Feed mills, warehouses and farms load trucks and build stacks by hand with sacks and boxes of up to 50 kg. They need a mobile inclined belt conveyor. Two people push it across a level, hard yard to the truck, plug it in, set its height and start it. One person lays goods on at the low end, and another takes them off on the truck or stack. We expect to sell 300 a year.

It works in dust and light rain, and goods may arrive wet. It must stay up without power, and must not come down during work if any part of the lifting gear fails. It must not tip when goods lie only on its upper part. Each person must be able to stop it from where they work, and one stuck switching device must not defeat that stop. The electrical equipment must suit EN 60204-1.

| Need | Target or limit |
|---|---|
| Belt height at the discharge end | from 1.65 m or less to 2.6 m or more |
| Steps between working heights | 150 mm at most |
| Time from lowest to highest, belt empty | 60 s at most |
| Distance goods are carried | 8.5 m or more |
| Width of goods | up to 500 mm |
| Load spread along the belt, also when restarting | 45 kg/m |
| Belt speed | 0.8 to 1.5 m/s |
| Overall length | 11 m at most |
| Doorway it passes when lowered | 2.0 m wide, 2.0 m high |
| Mass | 900 kg at most |
| Supply (given) | 400 V, three-phase with neutral, 50 Hz, 16 A |
| Protection of electrics | IP44 or better |

**Design reasoning**

**What the yard asks of the machine**

1. **Load.** I size for 50 kg/m. Over 9.57 m between drum centres that is 480 kg. Near 15° it pulls back with 480 × 9.81 × sin 14.8° = 1.2 kN. With about 0.2 kN of friction the belt needs 1.4 kN.

2. **Moment.** Boom and load together give an estimated 51 kN m about the castors. This sizes the lift.

**A boom that the idlers can leave sideways**

3. **Ladder sides.** Each side has an 80 × 40 × 4 channel chord, a 48 × 3 pipe rail and square posts, mostly 1,100 mm apart. Diagonals would stiffen it, but a carrying idler could then not be drawn out between chord and rail with the belt on. The price is bending in the posts. An estimated 710 N m at a post's foot gives about 150 MPa in its 40 × 3 tube, so posts are S355. Between pivot and rollers a plate leads that moment into the chord's web.

4. **Two bolted halves.** Each is 5 m long, which suits 6 m stock and a short jig. Three M12 bolts a side join them.

5. **Belt and idlers.** A 600 mm belt takes 500 mm goods. Its 2 mm chevrons help wet sacks to hold, while tall cleats would thump over the return idlers. The steepest setting asks for a friction of tan 14.8° = 0.26; whether wet sacks and boxes reach it is to be tested. Seventeen carrying idlers stand at most 612 mm apart, so none bears more than 50 × 0.612 × 9.81 = 300 N of spread load.

**Driving from the low end**

6. **Tail drive.** A head drive would hang the 28 kg motor 3.2 m beyond the axle and take 28 × 9.81 × 3.2 / 6.5 = 135 N off the castors, where it now adds about 200 N. The cost is that the pull goes round the return run, so the belt needs more pretension: both runs together pull an estimated 3.5 kN. That is 2.45 kN against 1.05 kN at the drum, which takes a friction of ln(2.45 / 1.05) / π = 0.27. Bare steel gives that dry, but only about 0.1 wet, so the tail drum must get a ribbed rubber lagging, and the pretension must be worked out for it.

7. **Two V-belt stages.** The 219 mm drum needs 109 rpm for 1.25 m/s, a reduction of 13.1 from 1,430 rpm. One stage from a 71 mm pulley would need a 930 mm wheel, which can't fit at the low end. Stages of 71 to 280 and 95 to 315 do.

8. **Motor.** The drum needs 1.4 kN × 0.113 m = 160 N m. A 3 kW motor gives 20 N m × 13.1 × 0.9 = 235 N m. Its 32 N m spring brake could hold 32 × 13.1 = 419 N m at the drum, though the V-belts slip at about 400 N m; a stopped, loaded belt pulls back with only 1.2 kN × 0.113 m = 136 N m. The brake holds that, but without lagging a wet belt can slide back over the drum.

9. **Tension.** The head drum slides 150 mm, which takes up 300 mm of the 19.8 m belt. A nip guard travels with each drum.

**Two frames that fold to lift**

10. **Geometry.** A 2,360 mm low frame hangs from the boom, and a 1,500 mm upright runs on rollers under the chords. They meet at the axle. Moving the rollers 1,394 mm takes the boom from 6.5° to 14.8°. A hydraulic ram would need that stroke at about 12 kN, plus a pump, and a leak would drip near feed sacks. A brake winch does it dry.

11. **Four falls of rope.** The start is hardest: over the first 60 mm of roller travel the boom turns 0.013 rad for 0.197 m of rope, so a loaded boom pulls 51 × 0.013 / 0.197 = 3.4 kN. I take 3.9 kN at the very start. Two falls would double that to 7.8 kN, and a cut-out set above it would come too near the winch's 9.8 kN rating to protect anything. The rope's pressed end holds 39 kN, ten times the pull. Sheaves are 160 mm, 20 rope diameters.

12. **Cut-out.** A rope switch opens at 5 kN. With the boom high, the more loaded 50 × 50 × 4 low leg then bends with about 2.8 kN m; over 9.5 cm³ that is 300 MPa, in S355. The legs don't bear the winch's full pull, so the cut-out and the upper limit switch each drop two contactors.

13. **Locking pin.** The winch brake alone would leave the boom hanging on one rope. A 25 mm C45 pin therefore goes through keyholed rails behind the rollers, and the boom is let down onto it. Holes are 40 mm apart, which moves the head by about 90 mm at most. The rollers press with some 11.6 kN: 5.8 kN × 19 mm / 1,534 mm³ = 72 MPa in the pin, or twice that if one roller takes all.

**Stopping it from both ends**

14. A stop button faces up at the tail, one is on the control box, and one on the head's end post. All feed a main contactor and the belt's or winch's own, in series, so one welded contactor can't keep a motor running. Up and Down work only while held. The main switch takes a padlock.

15. Chocks alone are easily forgotten, so each tyre has a parking brake. An M16 screw in an arm on the low leg presses a 40 mm nylon pad, snapped on its tip, on the tread, and is turned from outside the frame. A twist of 4 N m gives about 4 / (0.2 × 0.016) = 1,250 N. At a friction of 0.3 both tyres then hold 2 × 1,250 × 0.3 = 750 N, three times the push that moves the conveyor. The arm is a 30 mm square bar: 1,250 N × 223 mm / 4,500 mm³ = 62 MPa. The castors stay free to roll as the boom lifts; with the brakes on, the tyres then roll some 70 mm.

**How 300 a year are made**

- Frames: sawn or laser-cut tube, section and plate, MAG-welded in jigs and painted. This needs no press tools or moulds, but tubes need mitres and saddles.
- Idler brackets (10,200 a year) and bearing cups (13,800): press tools, so thin DC01 with even walls.
- V-belt guards: 1.5 mm DC01, laser-cut, rolled or folded, then welded; their 2 mm backs are laser-cut and bolted on.
- Shafts, pins, rollers and sheaves: turned from bar.
- Two large pulleys and the wheel hubs: sand-cast iron, then machined. The two small pulleys: continuous-cast bar.
- Bought: belt, V-belts, motor, winch, rope with pressed eye, UCP206 pillow blocks, ball bearings, tyres and rims, brake screws with pads, castors, box and switchgear.

**Order of assembly**

1. Weld and paint the boom halves and lift frames.
2. Bolt the halves together; tie on the head cables; fit castors and drums.
3. Build the idlers and put them in; fit the countershaft and take-up screws.
4. Thread the belt, chevrons uphill, and vulcanise it in place.
5. Fit motor, guard backs, pulleys, V-belts and guards.
6. Pin on the low frame, hook in the upright, push the axle through, fit the brake screws and the wheels.
7. Fit the winch, reeve the rope, clamp on its switch, push in the locking pin.
8. Wire up; test earth, limits, rope switch, brakes and belt tracking.

**Check against the yard's needs**

| Need | Verdict |
|---|---|
| Discharge height | Met: 1.57 m on the lowest usable pin hole, 2.88 m on the highest |
| Steps | Met: about 90 mm at most |
| Raising time | Met: 4.39 m of rope at 117 mm/s = 38 s |
| Carrying distance | Met: 9.57 m |
| Goods' width | Met: 600 mm belt, at least 634 mm between the sides |
| Load and restart | Motor: met by calculation at 50 kg/m, 235 N m against 160 N m. Grip on a wet drum: missed until it is lagged. Loaded restart to be tested, also wet |
| Speed | Met: 1.25 m/s |
| Length | Met: about 10 m |
| Doorway | Met: 1.81 m over the hub caps, under 1.7 m high |
| Mass | Estimated at 700 to 800 kg before the props and stronger legs; to be weighed with them |
| Pushed by two people | About 800 × 9.81 × 0.03 = 235 N, and more with those parts; to be tested |
| Supply | Met: 3 kW and 1.5 kW motors take 6.6 + 3.7 = 10.3 A together, behind a 16 A inlet |
| Protection | Met at the plug (IP44), control box and motors (IP54), stop stations and limit switches (IP65) |
| Stays up; lift gear fails | Met in work for rope, sheaves and winch, with the pin in; missed for frames, pivots and axle, which have no second load path. Two props from boom to floor on the head side of the rollers' travel, braced to the boom and set tight to length, must bear the loaded boom then; their size and the boom's strength on them are to be worked out, and they add mass and shorten the reach over a truck. While the height is being set, one rope and the winch brake hold it |
| Tipping | To be tested: castors keep an estimated 1 kN or more with only the overhang loaded, at 7.2°; the steepest setting is still to be checked, and the props' mass beyond the axle with it |
| Stops | Met at both work places for a welded contactor; missed for a stuck button, as each has only one break contact: each needs a second, and both must go separately to a safety relay, while a jammed button calls for a pull cord within reach; above about 8° the head's button is reached only from truck or stack |
| EN 60204-1 | To be assessed; there is no safety relay |

Weak spots to be cured: no pull cord runs along the belt, and the low legs depend on the rope switch, as they yield from about 5.7 kN of rope pull. A pull cord on each side, from one work place to the other, must open both circuits of the safety relay. A second rope switch must cut out on its own, and the low legs must bear the pull that builds up until the winch stands still; their section is to be worked out, and adds mass.

The model that follows still lacks the props, the safety relay with its second contacts, the pull cords, the second rope switch, the stronger legs and the tail drum's lagging. All six hold up its release.

design.py (build123d, millimetres) builds the pieces and their assembly, and ends with product, the parts list, where each made piece names the folder of its shop programs. Its other words: bodies: what moves as one, the first standing still; joins: how the copies of a body hold; joints: a tree, each at 0 in the pose drawn; stops: copies that meet at the end of a range; loops: pins that close a linkage; couples: gears, screws, belts and cables; followers: pushed along until they touch; rolls: how it runs on the floor; rocks: how it rocks; cables: drawn only; order: each copy with the way it comes from, and how far; show: about six seconds of the product at work; along: threaded on before the wire is fixed; carries: the load of its use; yearly: how many are made in a year; spec: the ratings, loads, sizes and flows of such a product; drives: what moves each axis; tools: tool points with their payload; harnesses: wires and cables with their ends, holds and runs, cut to length. Part 1 of 10:

FILE: design.py
"""Mobile inclined belt conveyor: 10 m boom, 600 mm chevron belt, V-belt tail drive, winch lift."""

import math

from build123d import *


# Boom coordinates: x across, y up the boom from its tail end, z from the chords' underside. Right is +x.
SIDES = (1, -1)
INCLINE = 7.2

# Boom
BOOM_L = 10000
CHORD_H, CHORD_W, CHORD_T = 80, 40, 4  # even flanges without root radii
CHORD_IN = 322  # back of the web
CHORD_OUT = CHORD_IN + CHORD_W
SIDE_X = CHORD_IN + CHORD_W / 2
RAIL_D, RAIL_T, RAIL_Z = 48, 3, 290
RAIL_OUT = SIDE_X + RAIL_D / 2
SPLICE_W, SPLICE_H, SPLICE_T = 56, 318, 8
SPLICE_BOLT_X, SPLICE_BOLT_ZS = 3, (40, 135, 240)
HALF_L = BOOM_L / 2 - SPLICE_T
BAR, BAR_T, POST_T = 40, 2.5, 3  # square tube, and the walls of braces and of posts
POST_TOP, POST_PITCH = 273, 1100
POST_YS = [POST_PITCH * k for k in range(1, 5)] + [BOOM_L - POST_PITCH * k for k in range(4, 0, -1)]
ANGLE_W, ANGLE_T = 40, 4
CROSS_YS = (680, 1960, 3230, 4310, 5750, 6830, 7950, 9300)
# Between the pivot and the rollers, a plate behind each post leads its moment of up to 710 N m into the chord's web
POST_PLATE_W, POST_PLATE_TIP, POST_PLATE_H, POST_PLATE_LAP, POST_PLATE_T, PLATED_POST_YS = 90, 24, 100, 40, 5, POST_YS[3:7]

# Feet and castors
FOOT_W, FOOT_L, FOOT_T, FOOT_R = 106, 116, 5, 10
FOOT_X, FOOT_Y = 378, 16
FOOT_BOLTS = [(x, y) for x in (-35.5, 35.5) for y in (-42, 42)]
GUSSET_W, GUSSET_H, GUSSET_T, GUSSET_TIP, GUSSET_TOE, GUSSET_Y = 68, 100, 5, 4, 25, 22
WEDGE_L, WEDGE_T, WEDGE_THIN = 64, 8, 3
CASTOR_H, CASTOR_D, CASTOR_W, CASTOR_CROWN, CASTOR_TRAIL, CASTOR_T = 137, 100, 42, 5, 40, 5
CASTOR_GAP = 58  # between the fork's legs
CASTOR_TURNS = (42, 17)
CASTOR_WAY_D = 18
TAIL_Z = CASTOR_H + FOOT_T + WEDGE_THIN

# Pillow blocks, UCP206
BLOCK_H, BLOCK_L, BLOCK_W, BLOCK_FOOT, BLOCK_BOLTS = 42.9, 165, 48, 17, 121
BLOCK_R, BLOCK_BODY, BLOCK_SEAT, BLOCK_TOE = 39, 29, 62, 50
RING_D, RING_IN, RING_OUT, BALL_ROW_D, BALL_ROW_W = 39.7, 15.9, 22.2, 52, 9
SOLE_W, SOLE_ENDS, SOLE_T = 50, (-100, 110), 5  # under the countershaft's blocks
# The countershaft slides in slots through both flanges, and is set from under the chords with the guards on. Its bolts go up through pads
# and a sliding spacer into long nuts that can't turn beside the housings; a jack screw on each side tightens the second V-belts
COUNTER_SLOT, COUNTER_BOLT_L, COUNTER_JACK_L, COUNTER_JACK_Z = (-6, 24), 140, 60, -13
SPACER_TUBE_D, SPACER_TUBE_T, SPACER_WEB_H, SPACER_WEB_T, SPACER_PLAY = 25, 6, 40, 4, 0.3
JACK_PAD_W, JACK_PAD_H, FOOT_NUT_W, FOOT_NUT_T = 25, 20, 25, 12
JACK_LUG_W, JACK_LUG_T, JACK_LUG_Y = 20, 12, -100

# Take-ups, measured from the boom's nearer end
SLIDE_H, SLIDE_T, SLIDE_FROM = 16, 3, 58
TAIL_SLIDE_TO, HEAD_SLIDE_TO = 635, 500
SLOT_W, SLOT_FROM, TAIL_SLOT_TO, HEAD_SLOT_TO = 14, 72, 300, 368
SLIDE_NUT_W, SLIDE_NUT_L, SLIDE_NUT_T, STUD_L = 32, 28, 12, 55  # the nut is too wide to turn in the slide
SLIDE_TOP = CHORD_H + SLIDE_H
SCREW_D, SCREW_PITCH, SCREW_L, SCREW_TIP, SCREW_SQUARE = 20, 2.5, 200, 12, 13
SCREW_TIP_L, SCREW_SQUARE_L = 12, 15
SCREW_Z = SLIDE_TOP + 15
TAIL_NUT_Y, HEAD_NUT_Y = 441, 397
THRUST_W, THRUST_H, THRUST_T, THRUST_RISE = 32, 25, 6, 1  # pad between a screw's tip and its bearing
# Outward is positive. At the tail new V-belts end the travel; as they stretch, slots and screws go on to 25
TAKE_UPS = {"tail": (-15, 5), "head": (-80, 70)}

# Drums
DRUM_D, DRUM_L, DRUM_T, DRUM_Y = 219, 620, 5, 214
DRUM_Z = SLIDE_TOP + BLOCK_H
DRUM_CENTRES = BOOM_L - 2 * DRUM_Y
CROWN, CROWN_L = 1, 150
DISC_T, DISC_RECESS = 8, 5
DISC_SEAT_D, WELD_PLAY = 210.5, 0.3
SHAFT_D, COUNTERSHAFT_D, JOURNAL_D, SHAFT_END, SHOULDER_X, CENTRE_D = 35, 32, 30, 375, 320, 6
SLIP = 0.02  # off a shaft that slides into a ring or hub
PRESS = 0.02  # off a seat that a bearing is pressed into
KEY_W, KEY_H, KEY_L, KEY_SEAT, KEY_WAY = 8, 7, 40, 4, 3.3  # DIN 6885

# Nip guards: an angle on each take-up closes the wedge where the belt runs onto the drum, and clears both by 4
NIP_X, NIP_T, NIP_LAP, NIP_EAR, NIP_EAR_YS = 313.5, 4, 8, 16, (-12.5, (BLOCK_L - BLOCK_BOLTS) / 2)
NIP_HEELS = {"tail": (31, 85), "head": (36, 125.5)}  # from the inner stud, and from the ear's outer face
# The chords close the tail's wedge from the sides; at the head the guard's arms do, with cheeks that reach past the top of the drum
NIP_CHEEK = [(40, 142), (-70, 142), (-70, 120), (10, 80)]
# Under a sack the belt sags onto the head's guard, and glides there on a plastic strip
GLIDE_L, GLIDE_W, GLIDE_T, GLIDE_LEAD, GLIDE_SUNK = 620, 45, 10, 3, 2
GLIDE_SCREWS, SUNK_HEAD_D = [(x, 22) for x in (-270, -90, 90, 270)], 13.44  # ISO 10642 M6

# Belt
BELT_W, BELT_T = 600, 7
RIB_H, RIB_W, RIB_SPAN, RIB_SWEEP, RIBS = 2, 5, 275, 165, 361
# A slanting scraper wipes the return run's inner face before the tail drum; an idler at each side holds the belt up against it
SCRAPER_Y, SCRAPER_ANGLE, SCRAPER_H, SCRAPER_T, SCRAPER_WEAR, SCRAPER_PRESS, SCRAPER_SPAN = 1165, 20, 40, 5, 8, 1, 330
BLADE_L, BLADE_H, BLADE_T, BLADE_HOLE, BLADE_XS = 630, 60, 8, 35, (-270, -90, 90, 270)
BLADE_Z = DRUM_Z - DRUM_D / 2 - SCRAPER_PRESS

# Idlers
IDLER_D, IDLER_T, IDLER_EASE, IDLER_L = 76, 2, (0.5, 2), 616  # all the room between the brackets
IDLER_YS = [688] + [1170 + 558 * k for k in range(7)] + [5130 + 550 * k for k in range(8)] + [BOOM_L - 688]
RETURN_YS = (SCRAPER_Y - SCRAPER_SPAN / 2, SCRAPER_Y + SCRAPER_SPAN / 2, 2880, 4095, 6330, 8300)
IDLER_PROUD = 1  # the belt lies on the idlers with some pressure
IDLER_Z = 228
RETURN_Z = DRUM_Z - (DRUM_D + IDLER_D) / 2 - BELT_T - RIB_H + IDLER_PROUD
CUP_T, CUP_R, CUP_DEPTH, CUP_HOLE, BEARING_CORNER = 2, 2, 24, 32, 1
CUP_SEAT_D, CUP_PLAY, CUP_RECESS = 73, 0.1, 3  # a counterbore in the tube centres each cup and sets it square
IDLER_END = IDLER_L / 2 - CUP_RECESS
IDLER_BEARING_X = IDLER_END - CUP_DEPTH
IDLER_SHAFT_D, IDLER_SEAT_SPARE, IDLER_FLOAT = 20, 2, 0.2
FLATS, FLAT_L, CARRY_SHAFT_END, RETURN_TAP = 14, 10, 320, 22
BRACKET_W, BRACKET_T, BRACKET_FLANGE, BRACKET_X = 45, 3, 33, CHORD_IN
BRACKET_STRAIGHT, BRACKET_R, BRACKET_ARC, BRACKET_PLAY = 80, 220, 18.5, 0.1
BRACKET_EDGE = ((BRACKET_FLANGE, 0), (19, 90), (-11, 186))
RETURN_HANGER_W, RETURN_HANGER_H, RETURN_SLOT = 50, 45, 6

# V-belt drive, grooves SPA
SMALL_D, COUNTER_D, SECOND_D, LARGE_D = 71, 280, 95, 315  # from the motor to the drum
GROOVE_W, GROOVE_TOP, GROOVE_DEPTH, GROOVE_ZS = 11, 2.75, 13.75, (-15, 0, 15)
SMALL_GROOVE, LARGE_GROOVE = 34, 38  # degrees
PULLEY_W, PULLEY_RIM, PULLEY_WEB, PULLEY_HUB_D, PULLEY_HOLE = 50, 20, 10, 62, 64
# The drum pulley sits on a taper bush 2012
BUSH_D, BUSH_L, BUSH_TAPER, BUSH_CIRCLE, BUSH_SLIT, BUSH_HUB_D = 69.85, 31.8, 4, 66.7, 2, 108
BUSH_SCREW_D, BUSH_SCREW_L, BUSH_PLAIN_HOLE, BUSH_HOLE_DEPTH = 11.11, 22.2, 11.2, 26  # the bush's own screws, 7/16 BSW x 7/8
BUSH_SCREWS, BUSH_JACK = [(s * BUSH_CIRCLE / 2, 0) for s in SIDES], (0, BUSH_CIRCLE / 2)
V_BELT_H, FIRST_BELT, SECOND_BELT = 9, 2120, 1982
PULLEY_X, PULLEY_BORE = 403, 28
COUNTER_Z = CHORD_H + SOLE_T + BLOCK_H
MOTOR_Z, MOTOR_X = -112, 368  # axis and shaft shoulder
MOTOR_H, MOTOR_D, MOTOR_FOOT_T, MOTOR_FOOT_W, MOTOR_TOE, MOTOR_SHAFT_D, MOTOR_SHAFT_L = 100, 196, 13, 46, 97, 28, 60  # IEC 100L
STATOR_END, MOTOR_L = 234, 380  # brake and fan lie behind the stator
MOTOR_BOLTS = [(x, y) for x in (-63, -203) for y in (-80, 80)]
HANGER_W, HANGER_T, HANGER_YS = 60, 3, (1465, 1890)
MOTOR_PLATE_W, MOTOR_PLATE_T, MOTOR_PLATE_X, MOTOR_SLOT = 190, 6, 230, (-18, 60)
BEARER_TOP = MOTOR_Z - MOTOR_H - MOTOR_PLATE_T
HANGER_END = BEARER_TOP - ANGLE_T  # flush with the bearers, 87 over the floor at the lowest setting
JACK_XS, JACK_RISE, JACK_L, JACK_LOCK_H = (290, 180), 9, 140, 6  # two screws push the motor's foot and tighten the first stage

# Guards: centre and radius of the nose, the angles of its ends and seams; lower and upper corner of the small end
GUARD_T, GUARD_DEPTH = 1.5, 65
SEAM_GAP = 0.1  # root gap of the welds in their rims
RIGHT_GUARD = ((882, 108), 172, (66, 154, 171, 232), (1728, -215), (1803, -122))
LEFT_GUARD = ((206, 150), 186, (108, 154, 268), (965, 72), (965, 172))
GUARD_X = 375  # their open edges
TAB_W, TAB_T, TAB_LAP, TAB_EAR, TAB_HOLE = 25, 4, 55, 11, 7
BACK_T, BACK_HOLE, BACK_WINDOW = 2, 38, (385, 85)  # the left back leaves the drum pulley's upper side open
# A closed tunnel through the left guard, between the V-belts' runs, lets a spanner swing 60 degrees on the take-up screw with the guard on
TUNNEL_W, TUNNEL_H, TUNNEL_T, TUNNEL_AT = 50, 150, 2, (490, 145)
STAND_W, STAND_T, STAND_HOLE_Z = 25, 10, 68
RAIL_LUG_H, RAIL_LUG_T, RAIL_LUG_EDGE = 28, 8, 9
RIGHT_BACK_BOLTS, LEFT_BACK_BOLTS = ((1070, STAND_HOLE_Z), (HANGER_YS[0], -90)), ((405, STAND_HOLE_Z), (740, STAND_HOLE_Z))

# Undercarriage; u runs along a frame
PIVOT_Y, PIVOT_Z, PIVOT_X, PIVOT_D = 4170, -40, 428, 30
OUTRIGGER_END, OUTRIGGER_W, OUTRIGGER_T, OUTRIGGER_BACK = 462, 80, 10, 20
TIE_Y, TIE_Z = PIVOT_Y - OUTRIGGER_BACK + OUTRIGGER_W - BAR / 2, -OUTRIGGER_T - BAR / 2
LUG_T, LUG_R, LUG_RISE, BOSS_D, BOSS_T = 10, 24, 20, 40, 4
SLEEVE_D, SLEEVE_L, SLEEVE_PLAY = 51, 64, 1
LEG, LEG_T, LEG_SHORT = 50, 4, 13
LOW_BAR_W, LOW_BAR_H, LOW_BAR_T = 80, 50, 5  # the bar that the tackle pulls on
LOW_L, LOW_AXLE_X = 2360, 625
SLEEVE_SPARE, AXLE_BOLT_X = 36, 571  # the low frame's sleeves run on inward, for a cross bolt
AXLE_SLEEVE_X = LOW_AXLE_X - SLEEVE_L / 2 - SLEEVE_SPARE
UPRIGHT_L, UPRIGHT_TOP_X = 1500, 402
UPRIGHT_AXLE_X = LOW_AXLE_X + SLEEVE_L + 1
UPRIGHT_BAR_US, BRACE_GAP, BRACE_TOP_U = (230, 790), 48, 1325
TOP_BAR_U, TOP_BAR_T = 1385, 8
KNEE_W, KNEE_L, KNEE_T = 40, 100, 5
HEAD_BELOW, HEAD_ABOVE = 45, 22
ROLLER_D, ROLLER_W, ROLLER_FLANGE_D, ROLLER_FLANGE_T, ROLLER_X = 70, 45, 76, 6, 324
KEEPER_T, KEEPER_W, KEEPER_PLAY, KEEPER_BUSH_D = 6, 44, 0.3, 28
PAD_L, PAD_H, PAD_T, PAD_CHAMFER, PAD_BOLT_ZS, PAD_TAP = 50, 69, 43, 3, (22, 50), 24  # with room for the nylon to swell
KEEPER_X = UPRIGHT_TOP_X - LEG / 2 - KEEPER_T - KEEPER_PLAY
STOP_W, STOP_L, STOP_H = 25, 30, 40
HIGHEST_ROLLER_Y, LOWERING = 6450, 60
# For work the locking pin goes through both rails just behind the rollers, and the boom is let down onto it, so that nothing falls if the rope fails.
# It is pushed in from the left, where a guide keeps it level, and is stowed in the last hole. Both treads meet it close to the rails,
# with 11.6 kN together and 70 MPa in the pin; its neck clears the left roller's flange, and its point the right one's
LOCK_PIN_D, LOCK_PIN_ENDS, LOCK_PIN_Z, LOCK_HOLE = 25, (-480, 372), -25, 25.5
LOCK_LAND_X, LOCK_TIP_D, LOCK_NECK_D, LOCK_NECK_L = 352, 8, 17, 26
LOCK_HANDLE_D, LOCK_HANDLE_L, LOCK_HANDLE_X = 10, 100, -465
# With the handle up, two pegs pass a notch in the rail; with it turned down they hold the pin between rail and guide,
# so no hand goes under the boom. Their holes then lie across the load
LOCK_PEG_D, LOCK_PEG_L, LOCK_PEG_REACH, LOCK_PEG_PLAY, LOCK_NOTCH_W, LOCK_NOTCH_REACH = 6, 30, 18, 1.5, 8, 20
LOCK_GUIDE_W, LOCK_GUIDE_T, LOCK_GUIDE_Z, LOCK_GUIDE_END = 40, 3, -2, 20
LOCK_YS = [HIGHEST_ROLLER_Y + 90 + 40 * k for k in range(36)]
LOCK_RAIL_T, LOCK_RAIL_LAP, LOCK_RAIL_DROP, LOCK_RAIL_ENDS = 6, 14, 46, (125, 30)  # each rail also backs two roller stops
LOCK_RAIL_X = CHORD_IN - LOCK_RAIL_T
LOCK_PEG_XS = (LOCK_PEG_D / 2 + LOCK_PEG_PLAY - LOCK_RAIL_X, LOCK_GUIDE_W - LOCK_GUIDE_T - LOCK_PEG_D / 2 - LOCK_PEG_PLAY - LOCK_RAIL_X)
END_PLAY = 1  # of pins and sheaves between welded faces

# Wheels, 4.00-12
TYRE_D, TYRE_W, RIM_D, RIM_W, RIM_T, WHEEL_X = 525, 106, 305, 76, 4, 848
VALVE_Z, VALVE_LEAN = 27, 30
TREAD_GROOVES, TREAD_W, TREAD_SWING, TREAD_ZIGZAGS, TYRE_SEGMENTS = ((10, 6), (29, 10)), 3.5, 1.5, 72, 18  # each groove's distance from the middle, and depth under the crown
AXLE_D, AXLE_STEP_X, AXLE_NECK_D, AXLE_END = 40, 742, 30, 902
AXLE_THREAD = (20, 1.5)
HUB_D, HUB_FROM, HUB_TO, HUB_FLANGE_D, HUB_FLANGE_T, HUB_FACE_X = 68, 798, 885, 130, 16, 862
HUB_BEARING_XS, WHEEL_BOLT_CIRCLE, AXLE_PIN_X, CAP_D = (808, 860), 100, 896, 52.1
# Parking brakes: a screw in an arm on each low leg presses a pad on the tyre. They are drawn released; the reach runs from the arm's middle to the pad's face
BRAKE_BAR, BRAKE_D, BRAKE_PITCH, BRAKE_REACH, BRAKE_GAP = 30, 16, 2, 34, 8
BRAKE_PAD_D, BRAKE_PAD_T, BRAKE_TIP_D, BRAKE_TIP_L, BRAKE_HEAD_Z = 40, 10, 12, 6, -60
BRAKE_LIP, BRAKE_CATCH = 2, 0.4  # the pad's lip snaps behind a bead on the screw's tip
BRAKE_U = LOW_L - TYRE_D / 2 - BRAKE_GAP - BRAKE_REACH

# Winch and rope
WINCH_X, WINCH_U, WINCH_H, WINCH_FOOT_T = 389, 1700, 150, 6
WINCH_BOLTS = [(x, u) for x in (-72, 72) for u in (-70, 70)]
BOLT_SLEEVE_D, BOLT_SLEEVE_HOLE = 18, 18.25
LOW_BAR_US = (440, WINCH_U - 70, WINCH_U + 70)
# The rope winds inward in one layer, 18 of its diameters across, and meets the lead block within 1.5 degrees at every height
ROPE_D, ROPE_X, COIL_R, COIL_PITCH, DEAD_TURNS = 8, 386, 72, 8.2, 10
BARREL_L, WINCH_FLANGE_R, WINCH_FLANGE_T, WINCH_JOURNAL_D, WINCH_JOURNAL_END = 168, 90, 4, 40, 104
SHROUD_SECTION, SHROUD_GAP = [(69, 91.5), (91, 91.5), (91, 80), (97, 80), (97, 95), (69, 95)], 100  # along the drum and from its axis; degrees left open
GEAR_COVER_X, GEAR_BOLT_R, GEAR_BOLTS = 145, 72, 8
# A tackle of four falls: winch, lead block on the upright, low block on the low frame, far block on the upright, eye on the low frame.
# With 50 kg/m on the belt the rope pulls 3.9 kN at most. The rope switch cuts out at 5 kN, twice over, as the low legs yield from 5.7 kN
SHEAVE_PITCH_D, SHEAVE_D, SHEAVE_W, SHEAVE_RIM = 160, 174, 30, 26
ROPE_GROOVE_R, ROPE_GROOVE_ANGLE = 4.25, 45
LEAD_BLOCK_X, EYE_X = 294, -295
FAR_BLOCK_X, LOW_BLOCK_X = EYE_X + SHEAVE_PITCH_D / 2, EYE_X + 1.5 * SHEAVE_PITCH_D
CHEEK_R, CHEEK_T, CHEEK_GAP, SPACER_D, SPACER_T = 92, 4, 36, 27, 3
ROPE_KEEPER_W, ROPE_KEEPER_T = 20, 3  # between the cheeks, 2 from the rim, where the rope enters and leaves
CROSSHEAD_W, CROSSHEAD_T, CROSSHEAD_Y, SWIVEL_PLAY, THIN_NUT_H = 50, 20, 103, 0.5, 10  # y runs from the sheave to the hitch
EYE_NUT_COLLAR, EYE_NUT_THREAD, EYE_NUT_RISE, EYE_NUT_BORE, EYE_NUT_WIRE = 40, 15, 35, 40, 16  # DIN 582 M20
HITCH_R, HITCH_T, HITCH_GAP, HITCH_SLEEVE_D, HITCH_SLEEVE_T = 22, 8, 20, 30, 6.5
LOW_LUG_R, LOW_LUG_REACH, TOP_LUG_R, TOP_LUG_REACH, TOP_LUG_ANGLE = 53, 80, 34, 62, 35
EYE_NUT_Y = CROSSHEAD_Y + CROSSHEAD_T + SWIVEL_PLAY + THIN_NUT_H
SHEAVE_REACH = EYE_NUT_Y + EYE_NUT_RISE + (EYE_NUT_BORE - HITCH_SLEEVE_D) / 2 - 0.1
THIMBLE_W, THIMBLE_BORE, THIMBLE_L, EYE_SLEEVE_D, EYE_SLEEVE_T = 15, 22, 35, 20, 1.5  # DIN 6899 B for 8 mm rope
ROPE_FERRULE_D, ROPE_FERRULE_L, ROPE_FERRULE_Y, EYE_L = 18, 40, 70, 420  # pressed to EN 13411-3, it holds 90 per cent of the rope's strength
ROPE_SWITCH_Y, ROPE_SWITCH_W, ROPE_SWITCH_L, ROPE_SWITCH_H, ROPE_SWITCH_DROP, ROPE_SWITCH_ROOM = 340, 44, 120, 36, 16, 45

# Controls, on the left side; in the box x points to the tail, y up and z outward.
# The box hangs plumb as drawn, so that its door stays open with the boom lowered for service
BOX_W, BOX_H, BOX_D, BOX_T, DOOR_D, DOOR_T = 400, 400, 135, 1.5, 15, 2
BOX_Y, BOX_Z = 3600, -45
BOX_BOLTS = [(x, y) for x in (-140, 140) for y in (-150, 5)]
HINGE_X, HINGE_YS, LOCK_X = -BOX_W / 2 - 7, (-130, 130), 165
CARRIER_W, CARRIER_T, CARRIER_L, CARRIER_TOP = 40, 8, 320, 148
GEAR_PLATE_W, GEAR_PLATE_H, GEAR_PLATE_T, GEAR_PLATE_Z = 360, 360, 4, 10
GEAR_PLATE_BOLTS = [(x, y) for x in (-168, 168) for y in (-168, 168)]
DIN_L, DIN_W, DIN_H, DIN_X, DIN_YS, DIN_SCREW_XS = 300, 35, 7.5, 10, (110, -35), (-140, 140)  # EN 60715
DUCT_W, DUCT_H, DUCT_T, DUCT_YS, DUCT_PITCH, DUCT_SLOT, DUCT_SLOTS = 25, 60, 1.5, (50, -120), 22.5, 12.5, 12
SIDE_DUCT_X, SIDE_DUCT_Y, SIDE_DUCT_L = DIN_X - (DIN_L + DUCT_W) / 2, sum(DUCT_YS) / 2, DUCT_YS[0] - DUCT_YS[1] + DUCT_W
RAIL_SCREWS = [(DIN_X + x, y) for y in DIN_YS for x in DIN_SCREW_XS]
DUCT_SCREWS = [(DIN_X + x, y) for y in DUCT_YS for x in DIN_SCREW_XS] + [(SIDE_DUCT_X, y) for y in DUCT_YS]
# Rail devices: width, height, depth, height of the nose, depth of the shoulders, poles
BREAKER, MINI_BREAKER, SUPPLY = (45, 90, 70, 45, 44, 3), (17.8, 85, 68, 45, 44, 1), (36, 90, 58, 45, 44, 2)
TRIP_CONTACT, PHASE_RELAY, DIODE = (9, 90, 68, 45, 44, 1), (17.5, 81, 62, 45, 44, 3), (12.5, 47.7, 42, 33, 31.5, 2)
CONTACTOR, TERMINAL, END_CLAMP = (45, 58, 73, 35, 51, 5), (5.2, 47.7, 42, 33, 31.5, 1), (9.5, 45, 30, 25, 22)
TERMINALS, TERMINALS_X, EARTH_TERMINALS, WIRE_ENTRY = 22, 10, (10, 15, 16, 22), 6
INTERLOCK = (54, 30, 10)
BUTTONS, ESTOP_AT = {"Start": (-100, 100), "Stop": (-55, 100), "Up": (-10, 100), "Down": (35, 100)}, (95, 100)
# In the box's tail wall (1) or head wall (-1): side, y and z
GLANDS = {"motor": (1, 170, 35), "winch": (-1, 170, 35), "tail stop": (1, 170, 70), "upper limit": (-1, 170, 70), "lower limit": (-1, 170, 105),
          "rope switch": (-1, 141, 52.5), "head stop": (-1, 141, 87.5)}
ISOLATOR_AT, INLET_AT, EARTH_AT, WALL_MOUNT_AT = (1, 120, 95), (1, -60, 95), (1, 25, 100), (-1, -130, 105)
GLAND_HOLE, GLAND_L, GLAND_THREAD, INLET_HOLE, INLET_DEPTH = 20.4, 27, 9, 50.5, 30
BOX_LIP, BOX_RIM, BOX_HEM, GASKET_W, GASKET_T = 15, 10, 9, 8, 4.5
GLAND_SEAL, INLET_SEAL, BUTTON_SEAL, SEAL_ROOM, SQUEEZE = (23.5, 20), (68, 54), (29, 26.5), 1.2, 0.3
COPPER_RING_W, COPPER_RING_T = 2, 1  # DIN 7603
EARTH_STUD_L, DOOR_STUD_AT, DOOR_STUD_COLLAR, RING_T = 35, (-160, 110), 3, 1
MOUNT_W, MOUNT_H, DOOR_MOUNTS = 19, 4.5, ((-150, -10, 90), (-95, 35, 0), (-30, 35, 0), (15, 35, 0), (-130, 110, 90), (-95, 160, 0), (-5, 160, 0))
MOTOR_BOX_L, MOTOR_BOX_W, MOTOR_BOX_H, MOTOR_BOX_T, MOTOR_BLOCK_X = 105, 90, 46, 5, 20  # terminal box of each motor
POWER_CABLE_D, CONTROL_CABLE_D, FERRULE_L = 8, 6.1, 5
BRIDGE_L, BRIDGE_H, BRIDGE_T, BRIDGE_GAP, HANGER_BRIDGE_Z, LEG_BRIDGE_US = 40, 9, 5, (12, 4), -100, (340, 625, 910, 1195, 1480)
# The cables to the head cross the left chord and run inside the truss, on the idler brackets' backs, where nothing can crush them.
# Beyond the last of these they lie under the rail, so many degrees below its middle
CHORD_BRIDGE_Y, BRACKET_BRIDGE_YS, BRACKET_BRIDGE_Z, RAIL_BRIDGE_YS, RAIL_BRIDGE_DIP = 4150, IDLER_YS[7:-1], 112, (9350, 9650), 65
# P-clips in the left chord: bundle, from its axis to the screw, straight length and bent angle of the liner, places
P_CLIPS = {"Large": ((12, 13.5, 5.9, 289), (3200, 2810, 2420, 2030, 1640, 4010, 4190)), "Small": ((6, 11.5, 4, 275), (1420,))}
P_CLIP_W, P_CLIP_T, P_CLIP_GAP, P_CLIP_LINER, P_CLIP_Z, BOND_Y = 12, 0.8, 0.2, 1.5, 52, 3310
# A peg on the left keeper swings the rod of a limit switch at each end of the lift.
# It opens at 25 degrees, 25 mm before the rollers meet their stops; there it stands at 42, and it could go on to 70
STRIKER_D, STRIKER_L, SWITCH_Z, SWITCH_SWING, SWITCH_EARLY = 16, 35, 115, 42, 25
SWITCH_PLATE_W, SWITCH_PLATE_H, SWITCH_PLATE_T = 60, 62, 6
# The tail's stop faces up from a shelf on the first post, where the sacks are put on, so that it is struck from either side.
# The head's is on the left end post, for whoever takes them off
STATION_PLATE_T, TAIL_STATION, HEAD_STATION = 5, (POST_YS[0] + 100, 160), (BOOM_L - 40, 215)
STATION_PLATE_W, STATION_PLATE_L, STATION_SHELF_L = 70, 80, 160

# Main switch
ISOLATOR_A = 48  # front plate, square
ISOLATOR_PLATE = 5  # front plate thickness
ISOLATOR_E = 36  # fixing holes apart, both ways
ISOLATOR_SCREW = 4  # fixing screw
ISOLATOR_SCREW_L = 12  # fixing screw's length, for panels up to 3 mm
ISOLATOR_CENTRE = 10  # panel hole for the shaft
ISOLATOR_PANEL = BOX_T  # panel thickness that it is drawn for
ISOLATOR_B = 43  # switch body, square
ISOLATOR_BASE = 18  # depth of the indexing part behind the panel
ISOLATOR_STAGE = 9.6  # depth of one contact stage
ISOLATOR_STAGES = 2  # stages, two contacts each
ISOLATOR_GRIP = 34  # knob's grip length
ISOLATOR_KNOB_D = 29  # knob's disc
ISOLATOR_KNOB_H = 20  # knob height above the plate
ISOLATOR_ANGLES = [0, 60]  # knob angles of the positions, clockwise from the top
ISOLATOR_SHACKLE = (7, 10, 16)  # padlock hole through hasp and grip at 0: diameter, y and z

# Push buttons
BUTTON_BEZEL = 29.5  # bezel diameter
BUTTON_BEZEL_H = 11  # bezel height
BUTTON_THREAD = 22  # barrel thread, major diameter
BUTTON_BUTTON = 22.5  # button diameter
BUTTON_TRAVEL = 4  # button travel
BUTTON_PANEL = 2  # panel thickness for which the nut is drawn
BUTTON_BLOCKS = [-10, 10]  # x of each contact block's middle
BUTTON_BLOCK_L = 40  # contact block length, along y
BUTTON_DEPTH = 52  # depth behind the panel's front
BUTTON_ENTRY = 8  # from a block's back to its wire entries

# Emergency stops
ESTOP_D = 22  # threaded body in the hole
ESTOP_COLLAR = 29.5  # collar diameter
ESTOP_COLLAR_H = 11  # collar height
ESTOP_HEAD = 40  # mushroom head diameter
ESTOP_HEAD_H = 19  # head height
ESTOP_RISE = 39  # head's top above the panel
ESTOP_TRAVEL = 5  # travel to the latch
ESTOP_PANEL = 2  # panel thickness that it is drawn for
ESTOP_MAX_PANEL = 5  # thickest panel
ESTOP_NUT = 29  # fixing ring diameter
ESTOP_NUT_H = 6  # fixing ring height
ESTOP_DEEP = 47  # depth behind the panel's front
ESTOP_BLOCK_W = 10  # width of one contact block
ESTOP_BLOCK_L = 38  # length of the contact blocks
ESTOP_SCREW = 5.5  # head of a terminal screw

# Limit switches
LIMIT_W = 31  # width
LIMIT_DEEP = 30  # depth
LIMIT_BELOW = 55  # body below the holes
LIMIT_ABOVE = 12  # body above the holes, up to the head
LIMIT_HX = 20  # holes apart
LIMIT_HOLE = 4.3  # screw hole
LIMIT_HEAD = 22  # lever head, square
LIMIT_PIVOT = LIMIT_ABOVE + LIMIT_HEAD / 2  # lever's shaft from the holes
LIMIT_TRAVEL = 70  # whole swing
LIMIT_SHAFT = 6  # diameter of shaft and rod
LIMIT_ROD = 100  # rod's length from the shaft
LIMIT_GLAND = 20  # cable entry thread, x 1.5

# Housings of the emergency stops at tail and head
STATION_A = 68  # box, square
STATION_H = 53  # box height, without the button
STATION_BASE_H = 27  # height of the grey base
STATION_WALL = 2.5  # wall thickness
STATION_FIX_X = 40  # fixing holes apart, across
STATION_FIX_Y = 54  # fixing holes apart, top to bottom
STATION_FIX = 4.5  # fixing hole
STATION_ENTRY = 20  # cable entry hole, top and bottom

# Standard parts: across flats, head, nut, washer's bore, outside and thickness, clearance hole
METRIC = {4: (7, 2.8, 3.2, 4.3, 9, 0.8, 4.5), 5: (8, 3.5, 4.7, 5.3, 10, 1, 5.5), 6: (10, 4, 5.2, 6.4, 12, 1.6, 6.6), 8: (13, 5.3, 6.8, 8.4, 16, 1.6, 9),
          10: (16, 6.4, 8.4, 10.5, 20, 2, 11), 12: (18, 7.5, 10.8, 13, 24, 2.5, 13.5), 16: (24, 10, 14.8, 17, 30, 3, 17.5), 20: (30, 12.5, 18, 21, 37, 3, 22)}
NUT_H = {d: row[2] for d, row in METRIC.items()}
LOCKING_NUT_H = {4: 5, 5: 6.2, 6: 7, 8: 9.2, 10: 11.4, 12: 14.4, 16: 19.6}
WASHER_T = {d: row[5] for d, row in METRIC.items()}
CLEAR = {d: row[6] for d, row in METRIC.items()}
PITCH = {4: 0.7, 5: 0.8, 6: 1, 8: 1.25, 10: 1.5, BUSH_SCREW_D: 1.814, 12: 1.75}
TAP_DRILL = {4: 3.3, 5: 4.2, 6: 5, 8: 6.8, 10: 8.5, BUSH_SCREW_D: 9.3, 12: 10.2}
B6204, B6205 = (20, 47, 14), (25, 52, 15)
CLIP_T, CLIP_GROOVE_W, CLIP_GROOVE = 1.2, 1.3, {20: 19, 25: 23.9}  # DIN 471
SEAL_W, SEAL_GRIP, SHIM_T, SPLIT_HOLE, NIPPLE_THREAD = 7, 0.4, 2, 4, 4.5
SPLIT_PIN_AT = (SPLIT_HOLE + END_PLAY) / 2
SPLIT_D, SPLIT_EYE, SPLIT_LEG, SPLIT_SPREAD = 3.6, 7.1, 8, 50  # ISO 1234, size 4

ON = (Align.CENTER, Align.CENTER, Align.MIN)
UNDER = (Align.CENTER, Align.CENTER, Align.MAX)


def sin(angle):
    return math.sin(math.radians(angle))


def cos(angle):
    return math.cos(math.radians(angle))


def tan(angle):
    return math.tan(math.radians(angle))


def heading(start, end):
    return math.degrees(math.atan2(end[1] - start[1], end[0] - start[0]))


def polar(centre, radius, angle):
    return (centre[0] + radius * cos(angle), centre[1] + radius * sin(angle))


def corner(a, b, opposite):
    """The angle of a triangle between its sides a and b."""
    return math.degrees(math.acos((a * a + b * b - opposite * opposite) / (2 * a * b)))


def belt_centres(length, large, small):
    spare = length - math.pi * (large + small) / 2
    return (spare + math.sqrt(spare**2 - 2 * (large - small) ** 2)) / 4


# The V-belts' lengths place the countershaft and the motor
COUNTER_Y = DRUM_Y + math.sqrt(belt_centres(SECOND_BELT, LARGE_D, SECOND_D) ** 2 - (DRUM_Z - COUNTER_Z) ** 2)
MOTOR_Y = COUNTER_Y + math.sqrt(belt_centres(FIRST_BELT, COUNTER_D, SMALL_D) ** 2 - (COUNTER_Z - MOTOR_Z) ** 2)
REDUCTION = COUNTER_D * LARGE_D / (SMALL_D * SECOND_D)
SCRAPER_L = 2 * CHORD_IN / cos(SCRAPER_ANGLE)

# The lift triangle, with the tyres on the floor and the rollers under the chords
PIVOT = (PIVOT_Y, PIVOT_Z)
LOW_ANGLE = math.degrees(math.asin((TYRE_D / 2 - TAIL_Z - PIVOT_Y * sin(INCLINE) - PIVOT_Z * cos(INCLINE)) / LOW_L)) - INCLINE
AXLE = polar(PIVOT, LOW_L, LOW_ANGLE)
UPRIGHT_ANGLE = math.degrees(math.asin((-ROLLER_D / 2 - AXLE[1]) / UPRIGHT_L))
ROLLER_Y = polar(AXLE, UPRIGHT_L, UPRIGHT_ANGLE)[0]
LOWEST_ROLLER_Y = round(ROLLER_Y + LOWERING)


def frame_angles(roller_y):
    """Slopes of the low frame and the upright against the boom."""
    roller = (roller_y, -ROLLER_D / 2)
    span, base = math.dist(PIVOT, roller), heading(PIVOT, roller)
    return base - corner(LOW_L, span, UPRIGHT_L), base + corner(UPRIGHT_L, span, LOW_L)


def rope_points(roller_y):
    """Where the winch drum, the low hitches and the top hitches lie."""
    low, upright = frame_angles(roller_y)
    drum = polar(polar(PIVOT, WINCH_U, low), BAR / 2 + WINCH_H, low + 90)
    top_bar = polar(polar(PIVOT, LOW_L, low), TOP_BAR_U, upright)
    return drum, polar(PIVOT, LOW_BAR_US[0] + LOW_LUG_REACH, low), polar(top_bar, -TOP_LUG_REACH, upright - TOP_LUG_ANGLE)


def lead_fall(roller_y):
    """Length and slope of the rope from under the winch drum to the top hitches."""
    drum, _, top = rope_points(roller_y)
    span = math.dist(drum, top)
    return math.sqrt(span**2 - COIL_R**2), heading(drum, top) + math.degrees(math.asin(COIL_R / span))


def long_fall(roller_y):
    """Length and slope of the other three falls, from hitch to hitch."""
    _, low, top = rope_points(roller_y)
    return math.dist(low, top), heading(low, top)


def rope_out(roller_y):
    return lead_fall(roller_y)[0] + 3 * long_fall(roller_y)[0]


def rope_lay(roller_y):
    """The x at which the rope leaves the winch drum."""
    return ROPE_X - COIL_PITCH * (rope_out(ROLLER_Y) - rope_out(roller_y)) / (2 * math.pi * COIL_R)


def lead_block(roller_y):
    """Slope and roll of the lead block: it halves the angle of its two falls and lies in their plane."""
    (short, steep), (long, flat) = lead_fall(roller_y), long_fall(roller_y)
    spread = (rope_lay(roller_y) - LEAD_BLOCK_X) / short + (LEAD_BLOCK_X - LOW_BLOCK_X - SHEAVE_PITCH_D / 2) / long
    return (steep + flat) / 2, heading((0, 0), (spread, math.radians(steep - flat)))


def switch_seat(roller_y, way):
    """Between the screws of the limit switch that the striker meets there, as it runs toward the tail (1) or the head (-1)."""
    swung = (SWITCH_Z - PAD_BOLT_ZS[-1]) * tan(SWITCH_SWING) - (STRIKER_D + LIMIT_SHAFT) / 2 / cos(SWITCH_SWING)
    return round(roller_y + way * swung - LIMIT_PIVOT), SWITCH_Z


def in_wall(side, y, z):
    """A place on the outside of one of the box's side walls, with z outward and y up."""
    return Pos(side * BOX_W / 2, y, z) * Rot(0, 90 * side, 0)


def duct_slot(k):
    return DIN_X + DUCT_PITCH * (k - (DUCT_SLOTS - 1) / 2)


def terminal_x(k):
    return TERMINALS_X + TERMINAL[0] * (k - (TERMINALS + 1) / 2)


# ---- Sections and turned shapes


def tube_section(width, height, wall):
    with BuildSketch() as section:
        RectangleRounded(width, height, 2 * wall)
        RectangleRounded(width - 2 * wall, height - 2 * wall, wall, mode=Mode.SUBTRACT)
    return section.sketch


def bent_channel_section(width, flange, wall):
    """The back lies on x = 0 and the flanges point to +x."""
    with BuildSketch() as section:
        with Locations((flange, 0)):
            RectangleRounded(2 * flange, width, 2 * wall)
            RectangleRounded(2 * (flange - wall), width - 2 * wall, wall, mode=Mode.SUBTRACT)
        Rectangle(flange, 2 * width, align=(Align.MIN, Align.CENTER), mode=Mode.INTERSECT)
    return section.sketch


def outline(points):
    """A polygon, always counter-clockwise."""
    area = sum(a[0] * b[1] - a[1] * b[0] for a, b in zip(points, [*points[1:], points[0]]))
    with BuildSketch() as face:
        Polygon(*(points if area > 0 else points[::-1]), align=None)
    return face.sketch


def pear(large, small, reach):
    """Two circles and their tangents; the small one lies on +x."""
    angle = math.degrees(math.acos((large - small) / reach))
    with BuildSketch() as face:
        with BuildLine():
            back = CenterArc((0, 0), large, angle, 360 - 2 * angle)
            tip = CenterArc((reach, 0), small, -angle, 2 * angle)
            Line(back @ 1, tip @ 0)
            Line(tip @ 1, back @ 0)
        make_face()
    return face.sketch


def revolved(profile):
    """A turned body about z from its (radius, z) outline."""
    with BuildPart() as body:
        with BuildSketch(Plane.XZ):
            add(outline(profile))
        revolve(axis=Axis.Z)
    return body.part


def both_ends(half):
    """Completes an outline that is given from z = 0 outward."""
    return half + [(r, -z) for r, z in reversed(half)]


def ring(outside, bore, length):
    with BuildPart() as body:
        with BuildSketch():
            Circle(outside / 2)
            Circle(bore / 2, mode=Mode.SUBTRACT)
        extrude(amount=length)
    return body.part


def blind_tap(d, depth):
    """A tapped hole from z = 0 downward, drilled three pitches deeper than its thread."""
    core, floor = TAP_DRILL[d] / 2, depth + 3 * PITCH[d]
    return revolved([(0, 0), (d / 2, 0), (d / 2, -depth), (core, -depth), (core, -floor), (0, -floor - core / tan(59))])


def member(start, end, start_cut, end_cut, size=BAR, height=BAR, wall=BAR_T):
    """A box tube along y, as long as from start to end and mitred to lines of those headings."""
    length, turn = math.dist(start, end), heading(start, end) - 90
    first, last = size * tan(start_cut - turn), size * tan(end_cut - turn)
    with BuildPart() as tube:
        with BuildSketch(Plane.XZ.offset(2 * size)):
            add(tube_section(size, height, wall))
        extrude(amount=-length - 4 * size)
        with BuildSketch():
            add(outline([(-size, -first), (size, first), (size, length + last), (-size, length - last)]))
        extrude(amount=size, both=True, mode=Mode.INTERSECT)
    return tube.part


def laid(start, end, *cuts):
    """Where such a tube lies in its frame."""
    return Pos(*start) * Rot(0, 0, heading(start, end) - 90)


# ---- Boom


def make_head_chord():
    with BuildPart() as chord:
        with BuildSketch(Plane.XZ):
            Rectangle(CHORD_W, CHORD_H, align=Align.MIN)
            with Locations((CHORD_T, CHORD_T)):
                Rectangle(CHORD_W, CHORD_H - 2 * CHORD_T, align=Align.MIN, mode=Mode.SUBTRACT)
        extrude(amount=-HALF_L)
    return chord.part


COUNTER_SLOT_L, COUNTER_SLOT_YS = COUNTER_SLOT[1] - COUNTER_SLOT[0], [(sum(COUNTER_SLOT) + s * BLOCK_BOLTS) / 2 for s in SIDES]
COUNTER_BOLTS = [(CHORD_W / 2, COUNTER_Y + y) for y in COUNTER_SLOT_YS]
CASTOR_BOLT_WAY = (FOOT_X + FOOT_BOLTS[1][0] - CHORD_IN, FOOT_Y + FOOT_BOLTS[1][1])


def tail_chord(tab):
    with BuildPart() as chord:
        add(make_head_chord())
        with BuildSketch():  # for the countershaft's bolts
            with Locations(*COUNTER_BOLTS):
                SlotCenterToCenter(COUNTER_SLOT_L, CLEAR[12], rotation=90)
        extrude(amount=CHORD_H, mode=Mode.SUBTRACT)
        with Locations(CASTOR_BOLT_WAY):  # lets a castor bolt in
            Cylinder(CASTOR_WAY_D / 2, CHORD_T, align=ON, mode=Mode.SUBTRACT)
        with Locations(Pos(0, *TABS[tab]["hole"]) * Rot(0, 90, 0)):  # tapped M6 for the guard
            Cylinder(3, CHORD_T, align=ON, mode=Mode.SUBTRACT)
    return chord.part


def make_right_tail_chord():
    return tail_chord("Right chord tab")


CLIP_YS = [y for _, ys in P_CLIPS.values() for y in ys]
WIRING_HOLES = [(CLEAR[6], BOND_Y)] + [(CLEAR[5], y) for y in CLIP_YS]


def make_left_tail_chord():
    with BuildPart() as chord:
        mirror(tail_chord("Left chord tab"), about=Plane.YZ)
        for d, y in WIRING_HOLES:  # for the earth strap, whose seat stays bare, and the cable clips
            with Locations(Pos(0, y, P_CLIP_Z) * Rot(0, -90, 0)):
                Cylinder(d / 2, CHORD_T, align=ON, mode=Mode.SUBTRACT)
    return chord.part


def make_rail():
    with BuildPart() as rail:
        with BuildSketch(Plane.XZ.offset(RAIL_D)):
            Circle(RAIL_D / 2)
            Circle(RAIL_D / 2 - RAIL_T, mode=Mode.SUBTRACT)
        extrude(amount=-HALF_L - RAIL_D)
        split(bisect_by=Plane((0, RAIL_D / 2, 0), z_dir=(0, 1, 1)))
    return rail.part


def make_end_post():
    with BuildPart() as post:
        add(ring(RAIL_D, RAIL_D - 2 * RAIL_T, RAIL_Z - CHORD_H + RAIL_D))
        split(bisect_by=Plane((0, 0, RAIL_Z - CHORD_H), z_dir=(0, -1, -1)))
    return post.part


def make_post():
    with BuildPart() as post:
        with BuildSketch():
            add(tube_section(BAR, BAR, POST_T))
        extrude(amount=POST_TOP - CHORD_H)
        with Locations(Pos(0, 0, RAIL_Z - CHORD_H) * Rot(90, 0, 0)):  # saddle for the rail
            Cylinder(RAIL_D / 2, 2 * BAR, mode=Mode.SUBTRACT)
    return post.part


def make_tapped_post():
    with BuildPart() as post:
        add(make_post())
        with Locations(Pos(0, 0, TABS["Post tab"]["hole"][1] - CHORD_H) * Rot(0, 90, 0)):  # tapped M6 for the right guard
            Cylinder(3, BAR, align=ON, mode=Mode.SUBTRACT)
    return post.part


def make_post_plate():  # y = 0 is the top of the chord
    half = [(POST_PLATE_W / 2, -POST_PLATE_LAP), (POST_PLATE_W / 2, 0), (POST_PLATE_TIP / 2, POST_PLATE_H)]
    with BuildPart() as plate:
        with BuildSketch() as blank:
            add(outline(half + [(-x, y) for x, y in reversed(half)]))
            fillet(blank.vertices(), 5)
        extrude(amount=POST_PLATE_T)
    return plate.part


def angle_bar(half_length):
    with BuildPart() as angle:
        with BuildSketch(Plane.YZ):
            Rectangle(ANGLE_W, ANGLE_T, align=(Align.MIN, Align.MAX))
            Rectangle(ANGLE_T, ANGLE_W, align=(Align.MIN, Align.MAX))
        extrude(amount=half_length, both=True)
    return angle.part


def make_cross_member():
    return angle_bar(CHORD_IN)

JACK_HOLES = [(-x, -ANGLE_T - MOTOR_PLATE_T - JACK_RISE) for x in JACK_XS]


def make_jack_bearer():  # carries the motor plate's tail end and the jack screws
    with BuildPart() as bearer:
        add(angle_bar(CHORD_IN))
        with BuildSketch(Plane.XZ):
            with Locations(*JACK_HOLES):
                Circle(CLEAR[12] / 2)
        extrude(amount=-ANGLE_T, mode=Mode.SUBTRACT)
    return bearer.part


def make_splice_plate():
    with BuildPart() as plate:
        with BuildSketch() as blank:
            Rectangle(SPLICE_W, SPLICE_H - SPLICE_W / 2, align=(Align.CENTER, Align.MIN))
            fillet(blank.vertices().group_by(Axis.Y)[0], 4)
            with Locations((0, SPLICE_H - SPLICE_W / 2)):  # round, like the rail, so that no sack catches
                Circle(SPLICE_W / 2)
            with Locations(*[(0, z) for z in SPLICE_BOLT_ZS]):
                Circle(CLEAR[12] / 2, mode=Mode.SUBTRACT)
        extrude(amount=SPLICE_T)
    return plate.part


def make_foot_plate():
    with BuildPart() as plate:
        with BuildSketch():
            RectangleRounded(FOOT_W, FOOT_L, FOOT_R)
            with Locations(*FOOT_BOLTS):
                Circle(CLEAR[8] / 2, mode=Mode.SUBTRACT)
        extrude(amount=FOOT_T)
    return plate.part


def make_foot_wedge():  # keeps the foot plate level under the chord
    with BuildPart() as wedge:
        with BuildSketch():
            add(outline([(0, -WEDGE_THIN), (WEDGE_L, -WEDGE_THIN), (WEDGE_L, WEDGE_L * tan(INCLINE)), (0, 0)]))
        extrude(amount=WEDGE_T)
    return wedge.part


def make_gusset():
    foot, post = -(WEDGE_THIN + GUSSET_Y * sin(INCLINE)) / cos(INCLINE), (RAIL_D - CHORD_W) / 2
    with BuildPart() as gusset:
        with BuildSketch():  # stepped, to lie against end post and chord
            add(outline([(-GUSSET_TOE, foot), (GUSSET_W, foot), (GUSSET_W, foot + GUSSET_TIP), (post + GUSSET_TIP, GUSSET_H), (post, GUSSET_H),
                         (post, CHORD_H - 1), (0, CHORD_H - 1), (0, 0), (-GUSSET_TOE, 0)]))
        extrude(amount=GUSSET_T)
    return gusset.part


def make_sole_plate():
    with BuildPart() as plate:
        with BuildSketch():
            with Locations((0, sum(SOLE_ENDS) / 2)):
                RectangleRounded(SOLE_W, SOLE_ENDS[1] - SOLE_ENDS[0], 6)
            with Locations(*[(0, y) for y in COUNTER_SLOT_YS]):  # UCP 206 frame
                SlotCenterToCenter(COUNTER_SLOT_L, CLEAR[12], rotation=90, mode=Mode.SUBTRACT)
        extrude(amount=SOLE_T)
    return plate.part


def make_spacer_tube():  # stands between the chord's flanges and takes the bolt's squeeze
    return ring(SPACER_TUBE_D, SPACER_TUBE_D - 2 * SPACER_TUBE_T, CHORD_H - 2 * CHORD_T - SPACER_PLAY)


def make_spacer_web():  # joins two tubes, so that the bolts stay upright as they are jacked along
    with BuildPart() as web:
        Box(SPACER_WEB_T, BLOCK_BOLTS - SPACER_TUBE_D, SPACER_WEB_H)
    return web.part


def make_jack_pad():
    with BuildPart() as pad:
        Box(JACK_PAD_W, JACK_PAD_W, JACK_PAD_H, align=ON)
        Hole(CLEAR[12] / 2)
    return pad.part


def make_jack_lug():  # the screw runs along z, and the chord lies toward +y
    with BuildPart() as lug:
        with Locations((0, -JACK_LUG_W / 2)):
            Box(JACK_LUG_W, JACK_LUG_W / 2 - COUNTER_JACK_Z, JACK_LUG_T, align=(Align.CENTER, Align.MIN, Align.MAX))
        Hole(5)  # tapped M10
    return lug.part


def make_foot_nut():
    with BuildPart() as nut:
        Box(BLOCK_W, FOOT_NUT_W, FOOT_NUT_T, align=ON)
        Hole(6)  # tapped M12
    return nut.part


def slide(end, slot_end):
    with BuildPart() as channel:
        with BuildSketch(Plane.XZ.offset(-SLIDE_FROM)):
            Rectangle(CHORD_W, SLIDE_H, align=(Align.CENTER, Align.MIN))
            Rectangle(CHORD_W - 2 * SLIDE_T, SLIDE_H - SLIDE_T, align=(Align.CENTER, Align.MIN), mode=Mode.SUBTRACT)
        extrude(amount=SLIDE_FROM - end)
        with BuildSketch(Plane.XY.offset(SLIDE_H)):
            with Locations((0, (SLOT_FROM + slot_end) / 2)):
                SlotOverall(slot_end - SLOT_FROM, SLOT_W, rotation=90)
        extrude(amount=-SLIDE_T, mode=Mode.SUBTRACT)
    return channel.part


def make_tail_slide():
    return slide(TAIL_SLIDE_TO, TAIL_SLOT_TO)


def make_head_slide():
    return slide(HEAD_SLIDE_TO, HEAD_SLOT_TO)


def make_slide_nut():
    with BuildPart() as nut:
        Box(SLIDE_NUT_W, SLIDE_NUT_L, SLIDE_NUT_T, align=ON)
        Hole(6)  # tapped M12
    return nut.part


def make_nip_bar():
    return angle_bar(NIP_X)


def make_head_nip_bar():
    with BuildPart() as bar:
        add(make_nip_bar())
        with Locations(*GLIDE_SCREWS):
            Hole(CLEAR[6] / 2)
    return bar.part


GLIDE_SECTION = [(0, 0), (GLIDE_W, 0), (GLIDE_W, GLIDE_T - GLIDE_LEAD), (GLIDE_W - GLIDE_LEAD, GLIDE_T), (0, GLIDE_T)]
GLIDE_SINK_D = SUNK_HEAD_D + 2 * GLIDE_SUNK


def make_glide_strip():
    with BuildPart() as strip:
        with BuildSketch(Plane.YZ):
            add(outline(GLIDE_SECTION))
        extrude(amount=GLIDE_L / 2, both=True)
        with Locations(*[(x, y, GLIDE_T) for x, y in GLIDE_SCREWS]):
            CounterSinkHole(CLEAR[6] / 2, GLIDE_SINK_D / 2, counter_sink_angle=90)
    return strip.part


def make_thrust_pad():  # welded to a nip ear: pressed against the bearing's foot, it also sets the guard's gap to the drum
    with BuildPart() as pad:
        Box(THRUST_W, THRUST_T, THRUST_H, align=(Align.CENTER, Align.MIN, Align.MIN))
    return pad.part


def nip_arm(end, cheek=None):
    (y, z), (near, far) = NIP_HEELS[end], NIP_EAR_YS
    toe = y + ANGLE_W + NIP_T
    with BuildPart() as arm:
        with BuildSketch() as blank:
            add(outline([(near, -NIP_LAP), (far, -NIP_LAP), (toe, z - NIP_LAP), (toe, z), *(cheek or [(y - NIP_T, z)]), (near, NIP_T + NIP_LAP)]))
            fillet(blank.vertices(), 3)
        extrude(amount=NIP_T)
    return arm.part


def make_tail_nip_arm():
    return nip_arm("tail")


def make_head_nip_arm():
    return nip_arm("head", NIP_CHEEK)


def make_nip_ear():  # lies under the inner nut of a drum's bearing
    near, far = NIP_EAR_YS
    with BuildPart() as ear:
        with BuildSketch():
            with Locations((-NIP_EAR, near)):
                Rectangle(NIP_EAR + SIDE_X - NIP_X - NIP_T, far - near, align=Align.MIN)
            Circle(CLEAR[12] / 2, mode=Mode.SUBTRACT)
        extrude(amount=NIP_T)
    return ear.part


def make_take_up_screw():
    r, tip, thread_end = SCREW_D / 2, SCREW_TIP / 2, SCREW_L - SCREW_SQUARE_L
    with BuildPart() as screw:
        add(revolved([(0, 0), (tip - 1, 0), (tip, 1), (tip, SCREW_TIP_L), (r - 2, SCREW_TIP_L), (r, SCREW_TIP_L + 2), (r, thread_end - 2),
                      (r - 2, thread_end), (r - 2, SCREW_L - 1), (r - 3, SCREW_L), (0, SCREW_L)]))
        with BuildSketch(Plane.XY.offset(thread_end)):  # square for the spanner
            Circle(SCREW_D)
            Rectangle(SCREW_SQUARE, SCREW_SQUARE, mode=Mode.SUBTRACT)
        extrude(amount=SCREW_L, mode=Mode.SUBTRACT)
    return screw.part
